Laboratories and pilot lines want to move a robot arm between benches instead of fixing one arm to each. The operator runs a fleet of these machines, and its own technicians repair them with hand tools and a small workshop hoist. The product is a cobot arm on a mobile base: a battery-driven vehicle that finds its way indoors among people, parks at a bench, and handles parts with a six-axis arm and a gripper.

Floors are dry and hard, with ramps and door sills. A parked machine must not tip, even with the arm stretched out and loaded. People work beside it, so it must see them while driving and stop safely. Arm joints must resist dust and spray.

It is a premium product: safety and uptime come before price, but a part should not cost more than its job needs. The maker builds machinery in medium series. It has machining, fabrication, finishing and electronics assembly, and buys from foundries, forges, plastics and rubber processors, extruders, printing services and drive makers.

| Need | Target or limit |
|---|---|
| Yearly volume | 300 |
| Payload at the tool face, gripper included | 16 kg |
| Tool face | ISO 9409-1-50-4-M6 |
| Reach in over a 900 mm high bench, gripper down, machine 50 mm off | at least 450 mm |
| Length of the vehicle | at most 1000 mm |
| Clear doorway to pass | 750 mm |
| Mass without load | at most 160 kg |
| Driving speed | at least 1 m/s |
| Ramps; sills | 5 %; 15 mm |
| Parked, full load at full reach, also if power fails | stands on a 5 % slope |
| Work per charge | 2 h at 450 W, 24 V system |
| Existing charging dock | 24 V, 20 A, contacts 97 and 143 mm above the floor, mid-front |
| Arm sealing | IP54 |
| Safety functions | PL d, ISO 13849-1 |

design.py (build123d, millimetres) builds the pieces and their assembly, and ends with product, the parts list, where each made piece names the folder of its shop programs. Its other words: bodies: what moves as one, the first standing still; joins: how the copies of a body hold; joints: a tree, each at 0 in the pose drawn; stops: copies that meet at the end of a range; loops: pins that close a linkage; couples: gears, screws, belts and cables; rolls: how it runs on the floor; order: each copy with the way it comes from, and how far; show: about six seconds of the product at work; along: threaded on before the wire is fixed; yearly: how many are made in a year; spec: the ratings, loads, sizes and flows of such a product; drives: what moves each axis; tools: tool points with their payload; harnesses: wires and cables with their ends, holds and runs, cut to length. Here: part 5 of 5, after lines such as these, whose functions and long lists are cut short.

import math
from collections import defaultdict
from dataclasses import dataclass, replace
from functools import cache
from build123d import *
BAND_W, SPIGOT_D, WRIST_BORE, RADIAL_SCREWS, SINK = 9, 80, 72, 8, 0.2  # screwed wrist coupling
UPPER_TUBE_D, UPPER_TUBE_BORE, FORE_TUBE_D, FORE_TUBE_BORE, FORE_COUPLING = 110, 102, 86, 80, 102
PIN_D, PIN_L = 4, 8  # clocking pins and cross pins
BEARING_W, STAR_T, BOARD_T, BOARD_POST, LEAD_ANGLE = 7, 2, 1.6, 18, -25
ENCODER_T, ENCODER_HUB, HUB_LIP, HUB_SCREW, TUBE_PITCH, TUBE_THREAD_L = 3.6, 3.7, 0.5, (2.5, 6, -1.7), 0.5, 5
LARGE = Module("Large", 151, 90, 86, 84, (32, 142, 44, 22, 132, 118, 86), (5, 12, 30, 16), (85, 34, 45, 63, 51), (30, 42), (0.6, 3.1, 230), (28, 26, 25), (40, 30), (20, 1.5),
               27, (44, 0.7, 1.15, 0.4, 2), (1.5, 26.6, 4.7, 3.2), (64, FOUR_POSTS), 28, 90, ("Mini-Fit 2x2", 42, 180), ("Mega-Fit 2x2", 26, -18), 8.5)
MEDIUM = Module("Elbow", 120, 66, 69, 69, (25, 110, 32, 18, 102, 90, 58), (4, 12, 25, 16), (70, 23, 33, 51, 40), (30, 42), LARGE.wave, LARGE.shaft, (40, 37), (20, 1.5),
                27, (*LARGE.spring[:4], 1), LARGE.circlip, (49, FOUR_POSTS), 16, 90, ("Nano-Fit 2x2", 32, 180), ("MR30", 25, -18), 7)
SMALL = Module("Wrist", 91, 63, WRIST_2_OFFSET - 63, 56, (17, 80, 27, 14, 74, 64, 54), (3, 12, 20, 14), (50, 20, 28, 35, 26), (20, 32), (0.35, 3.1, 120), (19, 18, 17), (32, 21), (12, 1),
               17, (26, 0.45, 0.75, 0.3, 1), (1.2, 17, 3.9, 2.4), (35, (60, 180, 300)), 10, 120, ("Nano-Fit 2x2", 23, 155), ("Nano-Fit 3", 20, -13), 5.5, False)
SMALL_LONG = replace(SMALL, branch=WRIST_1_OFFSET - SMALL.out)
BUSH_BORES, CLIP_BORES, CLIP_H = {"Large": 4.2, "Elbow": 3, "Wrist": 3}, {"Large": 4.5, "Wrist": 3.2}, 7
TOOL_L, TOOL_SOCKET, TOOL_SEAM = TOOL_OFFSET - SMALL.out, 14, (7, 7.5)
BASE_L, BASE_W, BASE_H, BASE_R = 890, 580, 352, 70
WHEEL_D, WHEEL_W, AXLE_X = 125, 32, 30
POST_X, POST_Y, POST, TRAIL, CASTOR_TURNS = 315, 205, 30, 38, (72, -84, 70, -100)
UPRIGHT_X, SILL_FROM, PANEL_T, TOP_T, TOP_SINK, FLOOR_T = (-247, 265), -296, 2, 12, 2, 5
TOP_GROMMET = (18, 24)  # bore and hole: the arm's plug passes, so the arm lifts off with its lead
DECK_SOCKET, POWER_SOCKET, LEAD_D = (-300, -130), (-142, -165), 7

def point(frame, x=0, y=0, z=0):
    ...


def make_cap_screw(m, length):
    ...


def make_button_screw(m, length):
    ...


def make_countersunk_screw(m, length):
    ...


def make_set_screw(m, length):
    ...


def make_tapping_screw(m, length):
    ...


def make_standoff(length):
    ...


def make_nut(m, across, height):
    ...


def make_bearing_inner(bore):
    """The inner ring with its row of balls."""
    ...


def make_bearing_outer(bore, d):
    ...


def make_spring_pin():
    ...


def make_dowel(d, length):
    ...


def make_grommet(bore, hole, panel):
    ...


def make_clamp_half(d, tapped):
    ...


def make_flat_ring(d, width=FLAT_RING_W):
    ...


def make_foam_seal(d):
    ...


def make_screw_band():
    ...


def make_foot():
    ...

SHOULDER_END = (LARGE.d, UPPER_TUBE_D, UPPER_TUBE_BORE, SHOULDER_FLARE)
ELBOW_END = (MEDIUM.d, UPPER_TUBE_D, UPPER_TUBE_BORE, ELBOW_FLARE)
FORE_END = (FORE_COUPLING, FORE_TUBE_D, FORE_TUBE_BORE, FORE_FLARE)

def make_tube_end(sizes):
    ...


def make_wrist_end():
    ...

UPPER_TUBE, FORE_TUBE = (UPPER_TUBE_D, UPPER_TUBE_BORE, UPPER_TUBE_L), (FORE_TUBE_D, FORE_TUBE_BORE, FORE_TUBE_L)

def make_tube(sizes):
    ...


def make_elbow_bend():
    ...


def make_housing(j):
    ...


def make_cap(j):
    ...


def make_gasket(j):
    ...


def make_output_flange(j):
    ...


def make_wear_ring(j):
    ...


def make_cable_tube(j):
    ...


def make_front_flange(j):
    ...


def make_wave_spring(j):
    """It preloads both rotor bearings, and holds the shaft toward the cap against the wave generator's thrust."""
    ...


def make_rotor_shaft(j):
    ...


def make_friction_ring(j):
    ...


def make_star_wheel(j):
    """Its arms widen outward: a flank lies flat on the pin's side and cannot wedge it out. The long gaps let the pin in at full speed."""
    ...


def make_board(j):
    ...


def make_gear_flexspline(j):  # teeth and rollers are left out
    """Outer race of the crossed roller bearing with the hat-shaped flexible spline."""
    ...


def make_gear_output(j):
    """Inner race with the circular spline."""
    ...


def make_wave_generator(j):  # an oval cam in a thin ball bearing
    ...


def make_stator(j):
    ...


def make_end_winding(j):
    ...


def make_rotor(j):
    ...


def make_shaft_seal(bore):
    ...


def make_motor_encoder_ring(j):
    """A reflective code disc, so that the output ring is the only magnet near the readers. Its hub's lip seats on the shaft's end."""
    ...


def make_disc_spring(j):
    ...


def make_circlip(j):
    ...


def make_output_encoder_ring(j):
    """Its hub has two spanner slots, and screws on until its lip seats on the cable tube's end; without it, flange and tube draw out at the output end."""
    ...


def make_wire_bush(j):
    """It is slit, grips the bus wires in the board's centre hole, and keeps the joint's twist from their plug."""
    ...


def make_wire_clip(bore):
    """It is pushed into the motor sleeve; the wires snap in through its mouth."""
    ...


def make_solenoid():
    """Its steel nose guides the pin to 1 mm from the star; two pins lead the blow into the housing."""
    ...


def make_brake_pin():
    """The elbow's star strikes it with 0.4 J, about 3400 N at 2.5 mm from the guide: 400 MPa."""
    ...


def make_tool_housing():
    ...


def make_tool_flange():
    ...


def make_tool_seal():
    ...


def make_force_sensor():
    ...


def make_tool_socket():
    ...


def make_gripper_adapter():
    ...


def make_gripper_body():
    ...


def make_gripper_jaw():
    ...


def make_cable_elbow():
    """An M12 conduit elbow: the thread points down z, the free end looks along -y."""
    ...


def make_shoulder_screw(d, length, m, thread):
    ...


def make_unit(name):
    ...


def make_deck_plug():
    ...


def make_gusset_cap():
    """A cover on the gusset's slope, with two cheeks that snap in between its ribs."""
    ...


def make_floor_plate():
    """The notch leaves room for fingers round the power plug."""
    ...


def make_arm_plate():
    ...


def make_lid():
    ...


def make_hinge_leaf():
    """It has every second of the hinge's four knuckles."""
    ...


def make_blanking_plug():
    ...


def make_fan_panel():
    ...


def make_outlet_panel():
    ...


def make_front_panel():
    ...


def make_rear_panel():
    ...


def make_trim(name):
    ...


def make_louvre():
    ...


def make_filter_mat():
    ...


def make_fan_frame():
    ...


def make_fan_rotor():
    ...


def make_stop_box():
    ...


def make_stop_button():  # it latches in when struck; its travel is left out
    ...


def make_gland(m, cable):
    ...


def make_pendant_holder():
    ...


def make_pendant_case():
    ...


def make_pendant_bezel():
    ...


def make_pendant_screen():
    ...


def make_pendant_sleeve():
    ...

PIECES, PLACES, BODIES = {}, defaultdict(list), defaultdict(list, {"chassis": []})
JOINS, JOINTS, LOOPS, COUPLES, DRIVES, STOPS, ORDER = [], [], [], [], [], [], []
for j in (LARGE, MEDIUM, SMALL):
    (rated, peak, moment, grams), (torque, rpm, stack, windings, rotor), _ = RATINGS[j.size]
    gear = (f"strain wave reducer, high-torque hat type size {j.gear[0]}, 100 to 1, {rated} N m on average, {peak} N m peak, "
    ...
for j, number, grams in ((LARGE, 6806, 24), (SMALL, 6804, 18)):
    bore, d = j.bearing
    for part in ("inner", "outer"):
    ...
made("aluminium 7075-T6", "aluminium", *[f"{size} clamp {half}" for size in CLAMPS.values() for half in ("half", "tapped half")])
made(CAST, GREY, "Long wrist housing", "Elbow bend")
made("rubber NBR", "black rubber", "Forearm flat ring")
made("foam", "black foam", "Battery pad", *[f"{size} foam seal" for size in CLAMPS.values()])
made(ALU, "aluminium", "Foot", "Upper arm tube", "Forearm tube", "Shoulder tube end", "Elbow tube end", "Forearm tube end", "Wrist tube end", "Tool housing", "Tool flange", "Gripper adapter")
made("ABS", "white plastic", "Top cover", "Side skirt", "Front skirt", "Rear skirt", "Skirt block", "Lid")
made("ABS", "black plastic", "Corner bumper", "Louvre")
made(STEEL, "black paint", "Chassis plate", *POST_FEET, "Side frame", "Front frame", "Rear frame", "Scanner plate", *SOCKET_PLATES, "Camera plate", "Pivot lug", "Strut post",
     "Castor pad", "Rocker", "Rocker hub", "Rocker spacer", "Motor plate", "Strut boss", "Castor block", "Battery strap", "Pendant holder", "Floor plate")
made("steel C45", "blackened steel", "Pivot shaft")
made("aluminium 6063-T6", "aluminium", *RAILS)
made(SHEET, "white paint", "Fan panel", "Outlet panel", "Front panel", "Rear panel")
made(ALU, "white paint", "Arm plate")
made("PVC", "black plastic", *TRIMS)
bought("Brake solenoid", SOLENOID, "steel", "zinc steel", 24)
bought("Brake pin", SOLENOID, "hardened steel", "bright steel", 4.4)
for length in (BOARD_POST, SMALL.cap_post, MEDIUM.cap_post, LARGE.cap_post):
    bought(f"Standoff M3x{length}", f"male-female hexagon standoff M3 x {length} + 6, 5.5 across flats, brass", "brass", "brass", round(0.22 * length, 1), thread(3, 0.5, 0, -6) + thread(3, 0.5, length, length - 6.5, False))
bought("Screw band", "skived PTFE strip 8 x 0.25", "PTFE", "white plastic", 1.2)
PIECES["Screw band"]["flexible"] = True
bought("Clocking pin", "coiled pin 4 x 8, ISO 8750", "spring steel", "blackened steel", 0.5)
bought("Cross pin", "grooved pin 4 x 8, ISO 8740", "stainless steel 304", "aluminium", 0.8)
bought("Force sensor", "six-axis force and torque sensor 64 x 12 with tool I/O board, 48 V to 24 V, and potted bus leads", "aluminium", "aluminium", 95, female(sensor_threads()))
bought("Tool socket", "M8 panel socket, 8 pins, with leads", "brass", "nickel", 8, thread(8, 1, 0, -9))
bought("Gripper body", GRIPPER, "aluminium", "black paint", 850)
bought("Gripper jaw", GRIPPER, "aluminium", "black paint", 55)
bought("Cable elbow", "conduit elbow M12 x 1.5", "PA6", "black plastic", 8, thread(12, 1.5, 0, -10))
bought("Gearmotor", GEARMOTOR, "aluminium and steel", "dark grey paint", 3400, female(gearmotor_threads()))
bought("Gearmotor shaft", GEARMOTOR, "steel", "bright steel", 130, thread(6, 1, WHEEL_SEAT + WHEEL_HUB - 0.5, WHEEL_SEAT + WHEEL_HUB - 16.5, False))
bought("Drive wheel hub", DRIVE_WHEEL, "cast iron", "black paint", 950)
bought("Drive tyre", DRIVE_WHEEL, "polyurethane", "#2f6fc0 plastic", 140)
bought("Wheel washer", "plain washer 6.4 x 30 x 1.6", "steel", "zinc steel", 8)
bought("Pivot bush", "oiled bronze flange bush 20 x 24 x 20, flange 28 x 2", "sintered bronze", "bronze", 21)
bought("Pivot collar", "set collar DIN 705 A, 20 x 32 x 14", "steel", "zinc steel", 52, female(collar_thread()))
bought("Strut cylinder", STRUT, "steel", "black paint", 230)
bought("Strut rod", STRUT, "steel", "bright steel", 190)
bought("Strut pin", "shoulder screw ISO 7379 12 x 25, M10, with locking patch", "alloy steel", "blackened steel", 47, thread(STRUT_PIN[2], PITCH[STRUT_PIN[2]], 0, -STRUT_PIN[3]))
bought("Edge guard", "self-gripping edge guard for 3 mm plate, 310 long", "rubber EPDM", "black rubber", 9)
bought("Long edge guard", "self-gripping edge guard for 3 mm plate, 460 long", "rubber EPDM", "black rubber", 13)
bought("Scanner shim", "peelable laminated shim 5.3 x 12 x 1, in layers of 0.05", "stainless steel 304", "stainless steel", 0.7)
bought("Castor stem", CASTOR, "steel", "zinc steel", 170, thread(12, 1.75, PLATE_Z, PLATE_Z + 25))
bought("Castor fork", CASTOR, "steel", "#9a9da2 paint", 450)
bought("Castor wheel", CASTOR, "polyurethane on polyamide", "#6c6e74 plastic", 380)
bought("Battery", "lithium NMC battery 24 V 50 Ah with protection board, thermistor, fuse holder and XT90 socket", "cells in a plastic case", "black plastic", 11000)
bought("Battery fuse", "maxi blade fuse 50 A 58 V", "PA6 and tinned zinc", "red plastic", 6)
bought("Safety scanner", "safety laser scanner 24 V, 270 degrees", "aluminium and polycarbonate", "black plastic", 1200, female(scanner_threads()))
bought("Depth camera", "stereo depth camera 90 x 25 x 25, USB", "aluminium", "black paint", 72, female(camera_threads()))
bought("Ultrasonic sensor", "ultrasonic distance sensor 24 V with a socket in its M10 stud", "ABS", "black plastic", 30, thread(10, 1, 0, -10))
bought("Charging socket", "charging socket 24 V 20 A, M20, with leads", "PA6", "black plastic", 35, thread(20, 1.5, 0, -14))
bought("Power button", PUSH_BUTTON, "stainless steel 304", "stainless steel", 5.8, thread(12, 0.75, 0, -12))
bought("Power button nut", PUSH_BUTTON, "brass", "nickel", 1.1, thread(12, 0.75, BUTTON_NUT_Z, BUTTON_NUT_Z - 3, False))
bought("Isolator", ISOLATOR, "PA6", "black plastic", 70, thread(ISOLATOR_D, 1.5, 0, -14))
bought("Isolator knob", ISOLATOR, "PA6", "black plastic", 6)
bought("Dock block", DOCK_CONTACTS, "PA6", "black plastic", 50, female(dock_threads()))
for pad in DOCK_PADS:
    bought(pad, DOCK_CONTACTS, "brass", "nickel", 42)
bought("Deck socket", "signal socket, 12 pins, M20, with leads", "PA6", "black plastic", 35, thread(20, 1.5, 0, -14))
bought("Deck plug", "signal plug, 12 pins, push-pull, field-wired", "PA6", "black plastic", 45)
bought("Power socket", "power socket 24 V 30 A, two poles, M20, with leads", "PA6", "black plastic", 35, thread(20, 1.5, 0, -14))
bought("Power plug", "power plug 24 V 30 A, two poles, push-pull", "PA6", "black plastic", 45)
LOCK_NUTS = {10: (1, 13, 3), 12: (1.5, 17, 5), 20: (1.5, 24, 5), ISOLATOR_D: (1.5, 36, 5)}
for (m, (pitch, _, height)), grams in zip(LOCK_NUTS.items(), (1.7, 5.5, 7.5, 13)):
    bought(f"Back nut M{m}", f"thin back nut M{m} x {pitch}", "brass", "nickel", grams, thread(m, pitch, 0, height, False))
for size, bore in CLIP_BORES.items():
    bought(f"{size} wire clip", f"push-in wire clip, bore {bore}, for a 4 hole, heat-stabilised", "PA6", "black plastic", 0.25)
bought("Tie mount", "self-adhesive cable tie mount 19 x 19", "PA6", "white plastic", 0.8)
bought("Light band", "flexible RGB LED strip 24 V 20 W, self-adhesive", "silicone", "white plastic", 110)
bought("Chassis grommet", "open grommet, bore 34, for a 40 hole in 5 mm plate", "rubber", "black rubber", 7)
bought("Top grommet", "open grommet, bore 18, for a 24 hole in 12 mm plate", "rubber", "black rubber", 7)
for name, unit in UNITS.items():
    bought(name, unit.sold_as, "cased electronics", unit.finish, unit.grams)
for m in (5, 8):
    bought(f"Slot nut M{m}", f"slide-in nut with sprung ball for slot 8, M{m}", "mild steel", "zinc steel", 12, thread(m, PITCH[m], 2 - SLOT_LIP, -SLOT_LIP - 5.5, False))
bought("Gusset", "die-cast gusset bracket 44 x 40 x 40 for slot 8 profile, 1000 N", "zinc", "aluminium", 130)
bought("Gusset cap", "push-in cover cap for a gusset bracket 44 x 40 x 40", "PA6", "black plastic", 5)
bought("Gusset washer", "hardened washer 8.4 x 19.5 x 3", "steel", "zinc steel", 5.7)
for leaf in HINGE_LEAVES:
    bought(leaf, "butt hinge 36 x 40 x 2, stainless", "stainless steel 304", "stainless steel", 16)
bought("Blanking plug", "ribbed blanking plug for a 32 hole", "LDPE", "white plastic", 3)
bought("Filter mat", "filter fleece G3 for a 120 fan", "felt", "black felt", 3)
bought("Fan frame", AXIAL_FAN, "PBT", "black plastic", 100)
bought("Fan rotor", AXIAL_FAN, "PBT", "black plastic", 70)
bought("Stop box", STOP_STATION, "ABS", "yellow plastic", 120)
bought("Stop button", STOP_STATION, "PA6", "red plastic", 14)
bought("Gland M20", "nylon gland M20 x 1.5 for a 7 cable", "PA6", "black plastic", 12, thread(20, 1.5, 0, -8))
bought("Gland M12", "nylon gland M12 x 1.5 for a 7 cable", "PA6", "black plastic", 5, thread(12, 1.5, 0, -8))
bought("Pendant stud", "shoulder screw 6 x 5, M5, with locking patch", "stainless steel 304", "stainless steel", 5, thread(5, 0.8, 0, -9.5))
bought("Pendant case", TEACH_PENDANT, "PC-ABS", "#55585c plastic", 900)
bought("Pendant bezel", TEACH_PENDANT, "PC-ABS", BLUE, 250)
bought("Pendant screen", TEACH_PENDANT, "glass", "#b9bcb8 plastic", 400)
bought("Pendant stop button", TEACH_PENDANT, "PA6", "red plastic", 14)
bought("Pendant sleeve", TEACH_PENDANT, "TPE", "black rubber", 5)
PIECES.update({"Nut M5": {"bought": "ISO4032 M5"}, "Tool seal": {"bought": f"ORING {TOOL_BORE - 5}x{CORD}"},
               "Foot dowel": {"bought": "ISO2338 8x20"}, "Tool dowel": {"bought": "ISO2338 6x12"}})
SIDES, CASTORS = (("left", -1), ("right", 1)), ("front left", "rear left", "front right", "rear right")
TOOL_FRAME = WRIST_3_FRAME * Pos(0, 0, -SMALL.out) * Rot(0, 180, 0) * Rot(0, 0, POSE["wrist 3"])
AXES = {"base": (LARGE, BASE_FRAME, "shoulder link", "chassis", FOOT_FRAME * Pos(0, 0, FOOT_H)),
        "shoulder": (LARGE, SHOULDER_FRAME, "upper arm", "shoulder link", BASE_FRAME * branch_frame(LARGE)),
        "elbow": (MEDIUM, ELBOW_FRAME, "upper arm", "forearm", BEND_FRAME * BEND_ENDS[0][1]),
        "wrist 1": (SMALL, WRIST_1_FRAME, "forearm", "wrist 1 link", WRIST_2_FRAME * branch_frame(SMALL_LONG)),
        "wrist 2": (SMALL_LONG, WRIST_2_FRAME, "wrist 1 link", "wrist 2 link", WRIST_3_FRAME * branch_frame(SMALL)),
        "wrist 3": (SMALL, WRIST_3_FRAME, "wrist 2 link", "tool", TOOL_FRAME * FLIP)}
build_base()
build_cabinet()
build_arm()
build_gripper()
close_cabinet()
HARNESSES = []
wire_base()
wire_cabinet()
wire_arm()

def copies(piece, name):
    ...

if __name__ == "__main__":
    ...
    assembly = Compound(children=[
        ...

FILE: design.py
        *copies(make_gusset_cap(), "Gusset cap"),  # Gusset cap
        *copies(make_floor_plate(), "Floor plate"),  # Floor plate
        *copies(make_unit("Arm controller"), "Arm controller"),  # Arm controller
        *copies(make_unit("Converter"), "Converter"),  # Converter
        *copies(make_deck_plug(), "Power plug"),  # Power plug
        *copies(make_arm_plate(), "Arm plate"),  # Arm plate
        *copies(make_countersunk_screw(8, 20), "Countersunk screw M8x20, locking patch"),  # Countersunk screw M8x20, locking patch
        *copies(make_grommet(*TOP_GROMMET, TOP_T), "Top grommet"),  # Top grommet
        *copies(make_dowel(8, 20), "Foot dowel"),  # Foot dowel
        *copies(make_lid(), "Lid"),  # Lid
        *copies(make_hinge_leaf(), "Hinge fixed leaf"),  # Hinge fixed leaf
        *copies(make_hinge_leaf(), "Hinge lid leaf"),  # Hinge lid leaf
        *copies(make_button_screw(4, 12), "Button screw M4x12, locking patch"),  # Button screw M4x12, locking patch
        *copies(make_trim("Left plate trim"), "Left plate trim"),  # Left plate trim
        *copies(make_trim("Right plate trim"), "Right plate trim"),  # Right plate trim
        *copies(make_trim("Left lid trim"), "Left lid trim"),  # Left lid trim
        *copies(make_trim("Right lid trim"), "Right lid trim"),  # Right lid trim
        *copies(make_cap_screw(4, 12), "Cap screw M4x12, locking patch"),  # Cap screw M4x12, locking patch
        *copies(make_blanking_plug(), "Blanking plug"),  # Blanking plug
        *copies(make_trim("Long trim"), "Long trim"),  # Long trim
        *copies(make_trim("Cross trim"), "Cross trim"),  # Cross trim
        *copies(make_housing(LARGE), "Large housing"),  # Large housing
        *copies(make_foam_seal(LARGE.d), "Large foam seal"),  # Large foam seal
        *copies(make_spring_pin(), "Clocking pin"),  # Clocking pin
        *copies(make_wire_clip(CLIP_BORES["Large"]), "Large wire clip"),  # Large wire clip
        *copies(make_wire_clip(CLIP_BORES["Wrist"]), "Wrist wire clip"),  # Wrist wire clip
        *copies(make_end_winding(LARGE), "Large end winding"),  # Large end winding
        *copies(make_stator(LARGE), "Large stator"),  # Large stator
        *copies(make_bearing_inner(LARGE.bearing[0]), "Large bearing inner"),  # Large bearing inner
        *copies(make_bearing_outer(*LARGE.bearing), "Large bearing outer"),  # Large bearing outer
        *copies(make_rotor_shaft(LARGE), "Large rotor shaft"),  # Large rotor shaft
        *copies(make_rotor(LARGE), "Large rotor"),  # Large rotor
        *copies(make_front_flange(LARGE), "Large front flange"),  # Large front flange
        *copies(make_wave_spring(LARGE), "Large wave spring"),  # Large wave spring
        *copies(make_shaft_seal(LARGE.shaft[0]), "Large shaft seal"),  # Large shaft seal
        *copies(make_shaft_seal(LARGE.shaft[2]), "Large inner seal"),  # Large inner seal
        *copies(make_wave_generator(LARGE), "Large wave generator"),  # Large wave generator
        *copies(make_gear_flexspline(LARGE), "Large gear flexspline"),  # Large gear flexspline
        *copies(make_gear_output(LARGE), "Large gear output"),  # Large gear output
        *copies(make_cap_screw(5, 30), "Cap screw M5x30, thread lock"),  # Cap screw M5x30, thread lock
        *copies(make_wear_ring(LARGE), "Large wear ring"),  # Large wear ring
        *copies(make_output_flange(LARGE), "Large output flange"),  # Large output flange
        *copies(make_cap_screw(5, 16), "Cap screw M5x16, thread lock"),  # Cap screw M5x16, thread lock
        *copies(make_cable_tube(LARGE), "Large cable tube"),  # Large cable tube
        *copies(make_friction_ring(LARGE), "Large friction ring"),  # Large friction ring
        *copies(make_star_wheel(LARGE), "Large brake star"),  # Large brake star
        *copies(make_solenoid(), "Brake solenoid"),  # Brake solenoid
        *copies(make_brake_pin(), "Brake pin"),  # Brake pin
        *copies(make_cap_screw(3, 8), "Cap screw M3x8, thread lock"),  # Cap screw M3x8, thread lock
        *copies(make_set_screw(*HUB_SCREW[:2]), "Set screw M2.5x6, thread lock"),  # Set screw M2.5x6, thread lock
        *copies(make_disc_spring(LARGE), "Large disc spring"),  # Large disc spring
        *copies(make_circlip(LARGE), "Large circlip"),  # Large circlip
        *copies(make_motor_encoder_ring(LARGE), "Large motor encoder ring"),  # Large motor encoder ring
        *copies(make_output_encoder_ring(LARGE), "Large output encoder ring"),  # Large output encoder ring
        *copies(make_board(LARGE), "Large drive board"),  # Large drive board
        *copies(make_wire_bush(LARGE), "Large wire bush"),  # Large wire bush
        *copies(make_standoff(BOARD_POST), "Standoff M3x18"),  # Standoff M3x18
        *copies(make_standoff(LARGE.cap_post), "Standoff M3x28"),  # Standoff M3x28
        *copies(make_housing(MEDIUM), "Elbow housing"),  # Elbow housing
        *copies(make_foam_seal(MEDIUM.d), "Elbow foam seal"),  # Elbow foam seal
        *copies(make_end_winding(MEDIUM), "Elbow end winding"),  # Elbow end winding
        *copies(make_stator(MEDIUM), "Elbow stator"),  # Elbow stator
        *copies(make_rotor_shaft(MEDIUM), "Elbow rotor shaft"),  # Elbow rotor shaft
        *copies(make_rotor(MEDIUM), "Elbow rotor"),  # Elbow rotor
        *copies(make_front_flange(MEDIUM), "Elbow front flange"),  # Elbow front flange
        *copies(make_wave_generator(MEDIUM), "Elbow wave generator"),  # Elbow wave generator
        *copies(make_gear_flexspline(MEDIUM), "Elbow gear flexspline"),  # Elbow gear flexspline
        *copies(make_gear_output(MEDIUM), "Elbow gear output"),  # Elbow gear output
        *copies(make_cap_screw(4, 25), "Cap screw M4x25, thread lock"),  # Cap screw M4x25, thread lock
        *copies(make_wear_ring(MEDIUM), "Elbow wear ring"),  # Elbow wear ring
        *copies(make_output_flange(MEDIUM), "Elbow output flange"),  # Elbow output flange
        *copies(make_cap_screw(4, 16), "Cap screw M4x16, thread lock"),  # Cap screw M4x16, thread lock
        *copies(make_cable_tube(MEDIUM), "Elbow cable tube"),  # Elbow cable tube
        *copies(make_board(MEDIUM), "Elbow drive board"),  # Elbow drive board
        *copies(make_wire_bush(MEDIUM), "Elbow wire bush"),  # Elbow wire bush
        *copies(make_standoff(MEDIUM.cap_post), "Standoff M3x16"),  # Standoff M3x16
        *copies(make_housing(SMALL), "Wrist housing"),  # Wrist housing
        *copies(make_end_winding(SMALL), "Wrist end winding"),  # Wrist end winding
        *copies(make_stator(SMALL), "Wrist stator"),  # Wrist stator
        *copies(make_bearing_inner(SMALL.bearing[0]), "Wrist bearing inner"),  # Wrist bearing inner
        *copies(make_bearing_outer(*SMALL.bearing), "Wrist bearing outer"),  # Wrist bearing outer
        *copies(make_rotor_shaft(SMALL), "Wrist rotor shaft"),  # Wrist rotor shaft
        *copies(make_rotor(SMALL), "Wrist rotor"),  # Wrist rotor
        *copies(make_front_flange(SMALL), "Wrist front flange"),  # Wrist front flange
        *copies(make_wave_spring(SMALL), "Wrist wave spring"),  # Wrist wave spring
        *copies(make_shaft_seal(SMALL.shaft[0]), "Wrist shaft seal"),  # Wrist shaft seal
        *copies(make_shaft_seal(SMALL.shaft[2]), "Wrist inner seal"),  # Wrist inner seal
        *copies(make_wave_generator(SMALL), "Wrist wave generator"),  # Wrist wave generator
        *copies(make_gear_flexspline(SMALL), "Wrist gear flexspline"),  # Wrist gear flexspline
        *copies(make_gear_output(SMALL), "Wrist gear output"),  # Wrist gear output
        *copies(make_cap_screw(3, 20), "Cap screw M3x20, thread lock"),  # Cap screw M3x20, thread lock
        *copies(make_wear_ring(SMALL), "Wrist wear ring"),  # Wrist wear ring
        *copies(make_output_flange(SMALL), "Wrist output flange"),  # Wrist output flange
        *copies(make_cap_screw(3, 14), "Cap screw M3x14, thread lock"),  # Cap screw M3x14, thread lock
        *copies(make_cable_tube(SMALL), "Wrist cable tube"),  # Wrist cable tube
        *copies(make_friction_ring(SMALL), "Wrist friction ring"),  # Wrist friction ring
        *copies(make_star_wheel(SMALL), "Wrist brake star"),  # Wrist brake star
        *copies(make_disc_spring(SMALL), "Wrist disc spring"),  # Wrist disc spring
        *copies(make_circlip(SMALL), "Wrist circlip"),  # Wrist circlip
        *copies(make_motor_encoder_ring(SMALL), "Wrist motor encoder ring"),  # Wrist motor encoder ring
        *copies(make_output_encoder_ring(SMALL), "Wrist output encoder ring"),  # Wrist output encoder ring
        *copies(make_board(SMALL), "Wrist drive board"),  # Wrist drive board
        *copies(make_wire_bush(SMALL), "Wrist wire bush"),  # Wrist wire bush
        *copies(make_standoff(SMALL.cap_post), "Standoff M3x10"),  # Standoff M3x10
        *copies(make_housing(SMALL_LONG), "Long wrist housing"),  # Long wrist housing
        *copies(make_foot(), "Foot"),  # Foot
        *copies(make_cap_screw(8, 35), "Cap screw M8x35, thread lock"),  # Cap screw M8x35, thread lock
        *copies(make_cable_elbow(), "Cable elbow"),  # Cable elbow
        *copies(make_clamp_half(LARGE.d, True), "Large clamp tapped half"),  # Large clamp tapped half
        *copies(make_clamp_half(LARGE.d, False), "Large clamp half"),  # Large clamp half
        *copies(make_flat_ring(LARGE.d), "Large flat ring"),  # Large flat ring
        *copies(make_tube(UPPER_TUBE), "Upper arm tube"),  # Upper arm tube
        *copies(make_tube_end(SHOULDER_END), "Shoulder tube end"),  # Shoulder tube end
        *copies(make_tube_end(ELBOW_END), "Elbow tube end"),  # Elbow tube end
        *copies(make_dowel(PIN_D + 0.08, PIN_L), "Cross pin"),  # Cross pin
        *copies(make_clamp_half(MEDIUM.d, True), "Elbow clamp tapped half"),  # Elbow clamp tapped half
        *copies(make_clamp_half(MEDIUM.d, False), "Elbow clamp half"),  # Elbow clamp half
        *copies(make_flat_ring(MEDIUM.d), "Elbow flat ring"),  # Elbow flat ring
        *copies(make_elbow_bend(), "Elbow bend"),  # Elbow bend
        *copies(make_foam_seal(FORE_COUPLING), "Forearm foam seal"),  # Forearm foam seal
        *copies(make_tube(FORE_TUBE), "Forearm tube"),  # Forearm tube
        *copies(make_tube_end(FORE_END), "Forearm tube end"),  # Forearm tube end
        *copies(make_wrist_end(), "Wrist tube end"),  # Wrist tube end
        *copies(make_clamp_half(FORE_COUPLING, True), "Forearm clamp tapped half"),  # Forearm clamp tapped half
        *copies(make_clamp_half(FORE_COUPLING, False), "Forearm clamp half"),  # Forearm clamp half
        *copies(make_flat_ring(FORE_COUPLING), "Forearm flat ring"),  # Forearm flat ring
        *copies(make_countersunk_screw(3, 10), "Countersunk screw M3x10, thread lock"),  # Countersunk screw M3x10, thread lock
        *copies(make_screw_band(), "Screw band"),  # Screw band
        *copies(make_flat_ring(SMALL.d, BAND_W), "Wrist flat ring"),  # Wrist flat ring
        *copies(make_tool_flange(), "Tool flange"),  # Tool flange
        *copies(make_tool_seal(), "Tool seal"),  # Tool seal
        *copies(make_force_sensor(), "Force sensor"),  # Force sensor
        *copies(make_cap_screw(5, 12), "Cap screw M5x12, thread lock"),  # Cap screw M5x12, thread lock
        *copies(make_tool_housing(), "Tool housing"),  # Tool housing
        *copies(make_tool_socket(), "Tool socket"),  # Tool socket
        *copies(make_gasket(LARGE), "Large gasket"),  # Large gasket
        *copies(make_cap(LARGE), "Large cap"),  # Large cap
        *copies(make_button_screw(3, 8), "Button screw M3x8, locking patch"),  # Button screw M3x8, locking patch
        *copies(make_gasket(MEDIUM), "Elbow gasket"),  # Elbow gasket
        *copies(make_cap(MEDIUM), "Elbow cap"),  # Elbow cap
        *copies(make_gasket(SMALL), "Wrist gasket"),  # Wrist gasket
        *copies(make_cap(SMALL), "Wrist cap"),  # Wrist cap
        *copies(make_gripper_adapter(), "Gripper adapter"),  # Gripper adapter
        *copies(make_dowel(6, 12), "Tool dowel"),  # Tool dowel
        *copies(make_gripper_body(), "Gripper body"),  # Gripper body
        *copies(make_gripper_jaw(), "Gripper jaw"),  # Gripper jaw
        *copies(make_front_panel(), "Front panel"),  # Front panel
        *copies(make_trim("End trim"), "End trim"),  # End trim
        *copies(make_stop_box(), "Stop box"),  # Stop box
        *copies(make_stop_button(), "Stop button"),  # Stop button
        *copies(make_tapping_screw(3.5, 13), "Tapping screw 3.5x13"),  # Tapping screw 3.5x13
        *copies(make_gland(20, LEAD_D), "Gland M20"),  # Gland M20
        *copies(make_deck_plug(), "Deck plug"),  # Deck plug
        *copies(make_rear_panel(), "Rear panel"),  # Rear panel
        *copies(make_gland(12, LEAD_D), "Gland M12"),  # Gland M12
        *copies(make_nut(12, *LOCK_NUTS[12][1:]), "Back nut M12"),  # Back nut M12
        *copies(make_pendant_holder(), "Pendant holder"),  # Pendant holder
        *copies(make_shoulder_screw(6, 5, 5, 9.5), "Pendant stud"),  # Pendant stud
        *copies(make_nut(5, 8, 4.7), "Nut M5"),  # Nut M5
        *copies(make_pendant_case(), "Pendant case"),  # Pendant case
        *copies(make_pendant_bezel(), "Pendant bezel"),  # Pendant bezel
        *copies(make_pendant_screen(), "Pendant screen"),  # Pendant screen
        *copies(make_stop_button(), "Pendant stop button"),  # Pendant stop button
        *copies(make_pendant_sleeve(), "Pendant sleeve"),  # Pendant sleeve
        *copies(make_fan_panel(), "Fan panel"),  # Fan panel
        *copies(make_trim("Side trim"), "Side trim"),  # Side trim
        *copies(make_filter_mat(), "Filter mat"),  # Filter mat
        *copies(make_louvre(), "Louvre"),  # Louvre
        *copies(make_fan_frame(), "Fan frame"),  # Fan frame
        *copies(make_fan_rotor(), "Fan rotor"),  # Fan rotor
        *copies(make_tapping_screw(3.5, 35), "Tapping screw 3.5x35"),  # Tapping screw 3.5x35
        *copies(make_outlet_panel(), "Outlet panel"),  # Outlet panel
    ])

APPROACH = 450

product = {
    "name": "Mobile manipulator robot: six-axis cobot arm on an autonomous mobile base",
    "yearly": 300,
    "pieces": PIECES, "bodies": dict(BODIES), "joins": JOINS, "joints": JOINTS, "stops": STOPS, "loops": LOOPS, "couples": COUPLES, "drives": DRIVES,
    # The arm controller's safety limits are 1 m/s at the tool, a momentum of 12 kg m/s (0.5 m/s with 16 kg at full reach) and 20 N m of slewing, which the braked tyres hold.
    "tools": [{"on": "Tool flange-1", "at": point(TOOL_FRAME, z=TOOL_L), "payload_kg": 16}],
    "rolls": {"along": [1, 0, 0], "wheels": [["left wheel", "Drive tyre-1"], ["right wheel", "Drive tyre-2"]]},
    "harnesses": HARNESSES,
    "order": ORDER,
    "show": [{"move": {f"{name} swivel": -turn for name, turn in zip(CASTORS, CASTOR_TURNS)}, "seconds": 0.4},
             {"move": {"roll": -APPROACH, **{f"{name} castor wheel": round(math.degrees(2 * APPROACH / WHEEL_D)) for name in CASTORS}}, "seconds": 1.2},
             {"move": {"base": 48, "shoulder": -40, "elbow": 16, "wrist 1": -28, "wrist 2": 16, "wrist 3": 90}, "seconds": 1.5},
             {"move": {"jaw": 30}, "seconds": 0.5},
             {"move": {"base": 90, "shoulder": -5, "elbow": 11, "wrist 1": -68, "wrist 2": -15, "wrist 3": 45}, "seconds": 1},
             {"move": {"base": 138, "shoulder": -35, "elbow": 26, "wrist 1": -23, "wrist 2": 16, "wrist 3": 0}, "seconds": 1},
             {"move": {"jaw": 0}, "seconds": 0.5},
             {"move": {axis: 0 for axis in AXES}, "seconds": 1.8}],
    "spec": {"grams": 128600, "size": [BASE_L, None, None], "volts": 24, "watts": 450, "run_hours": 2, "mates": [["Tool flange-1", "PCD 50"]]},
}
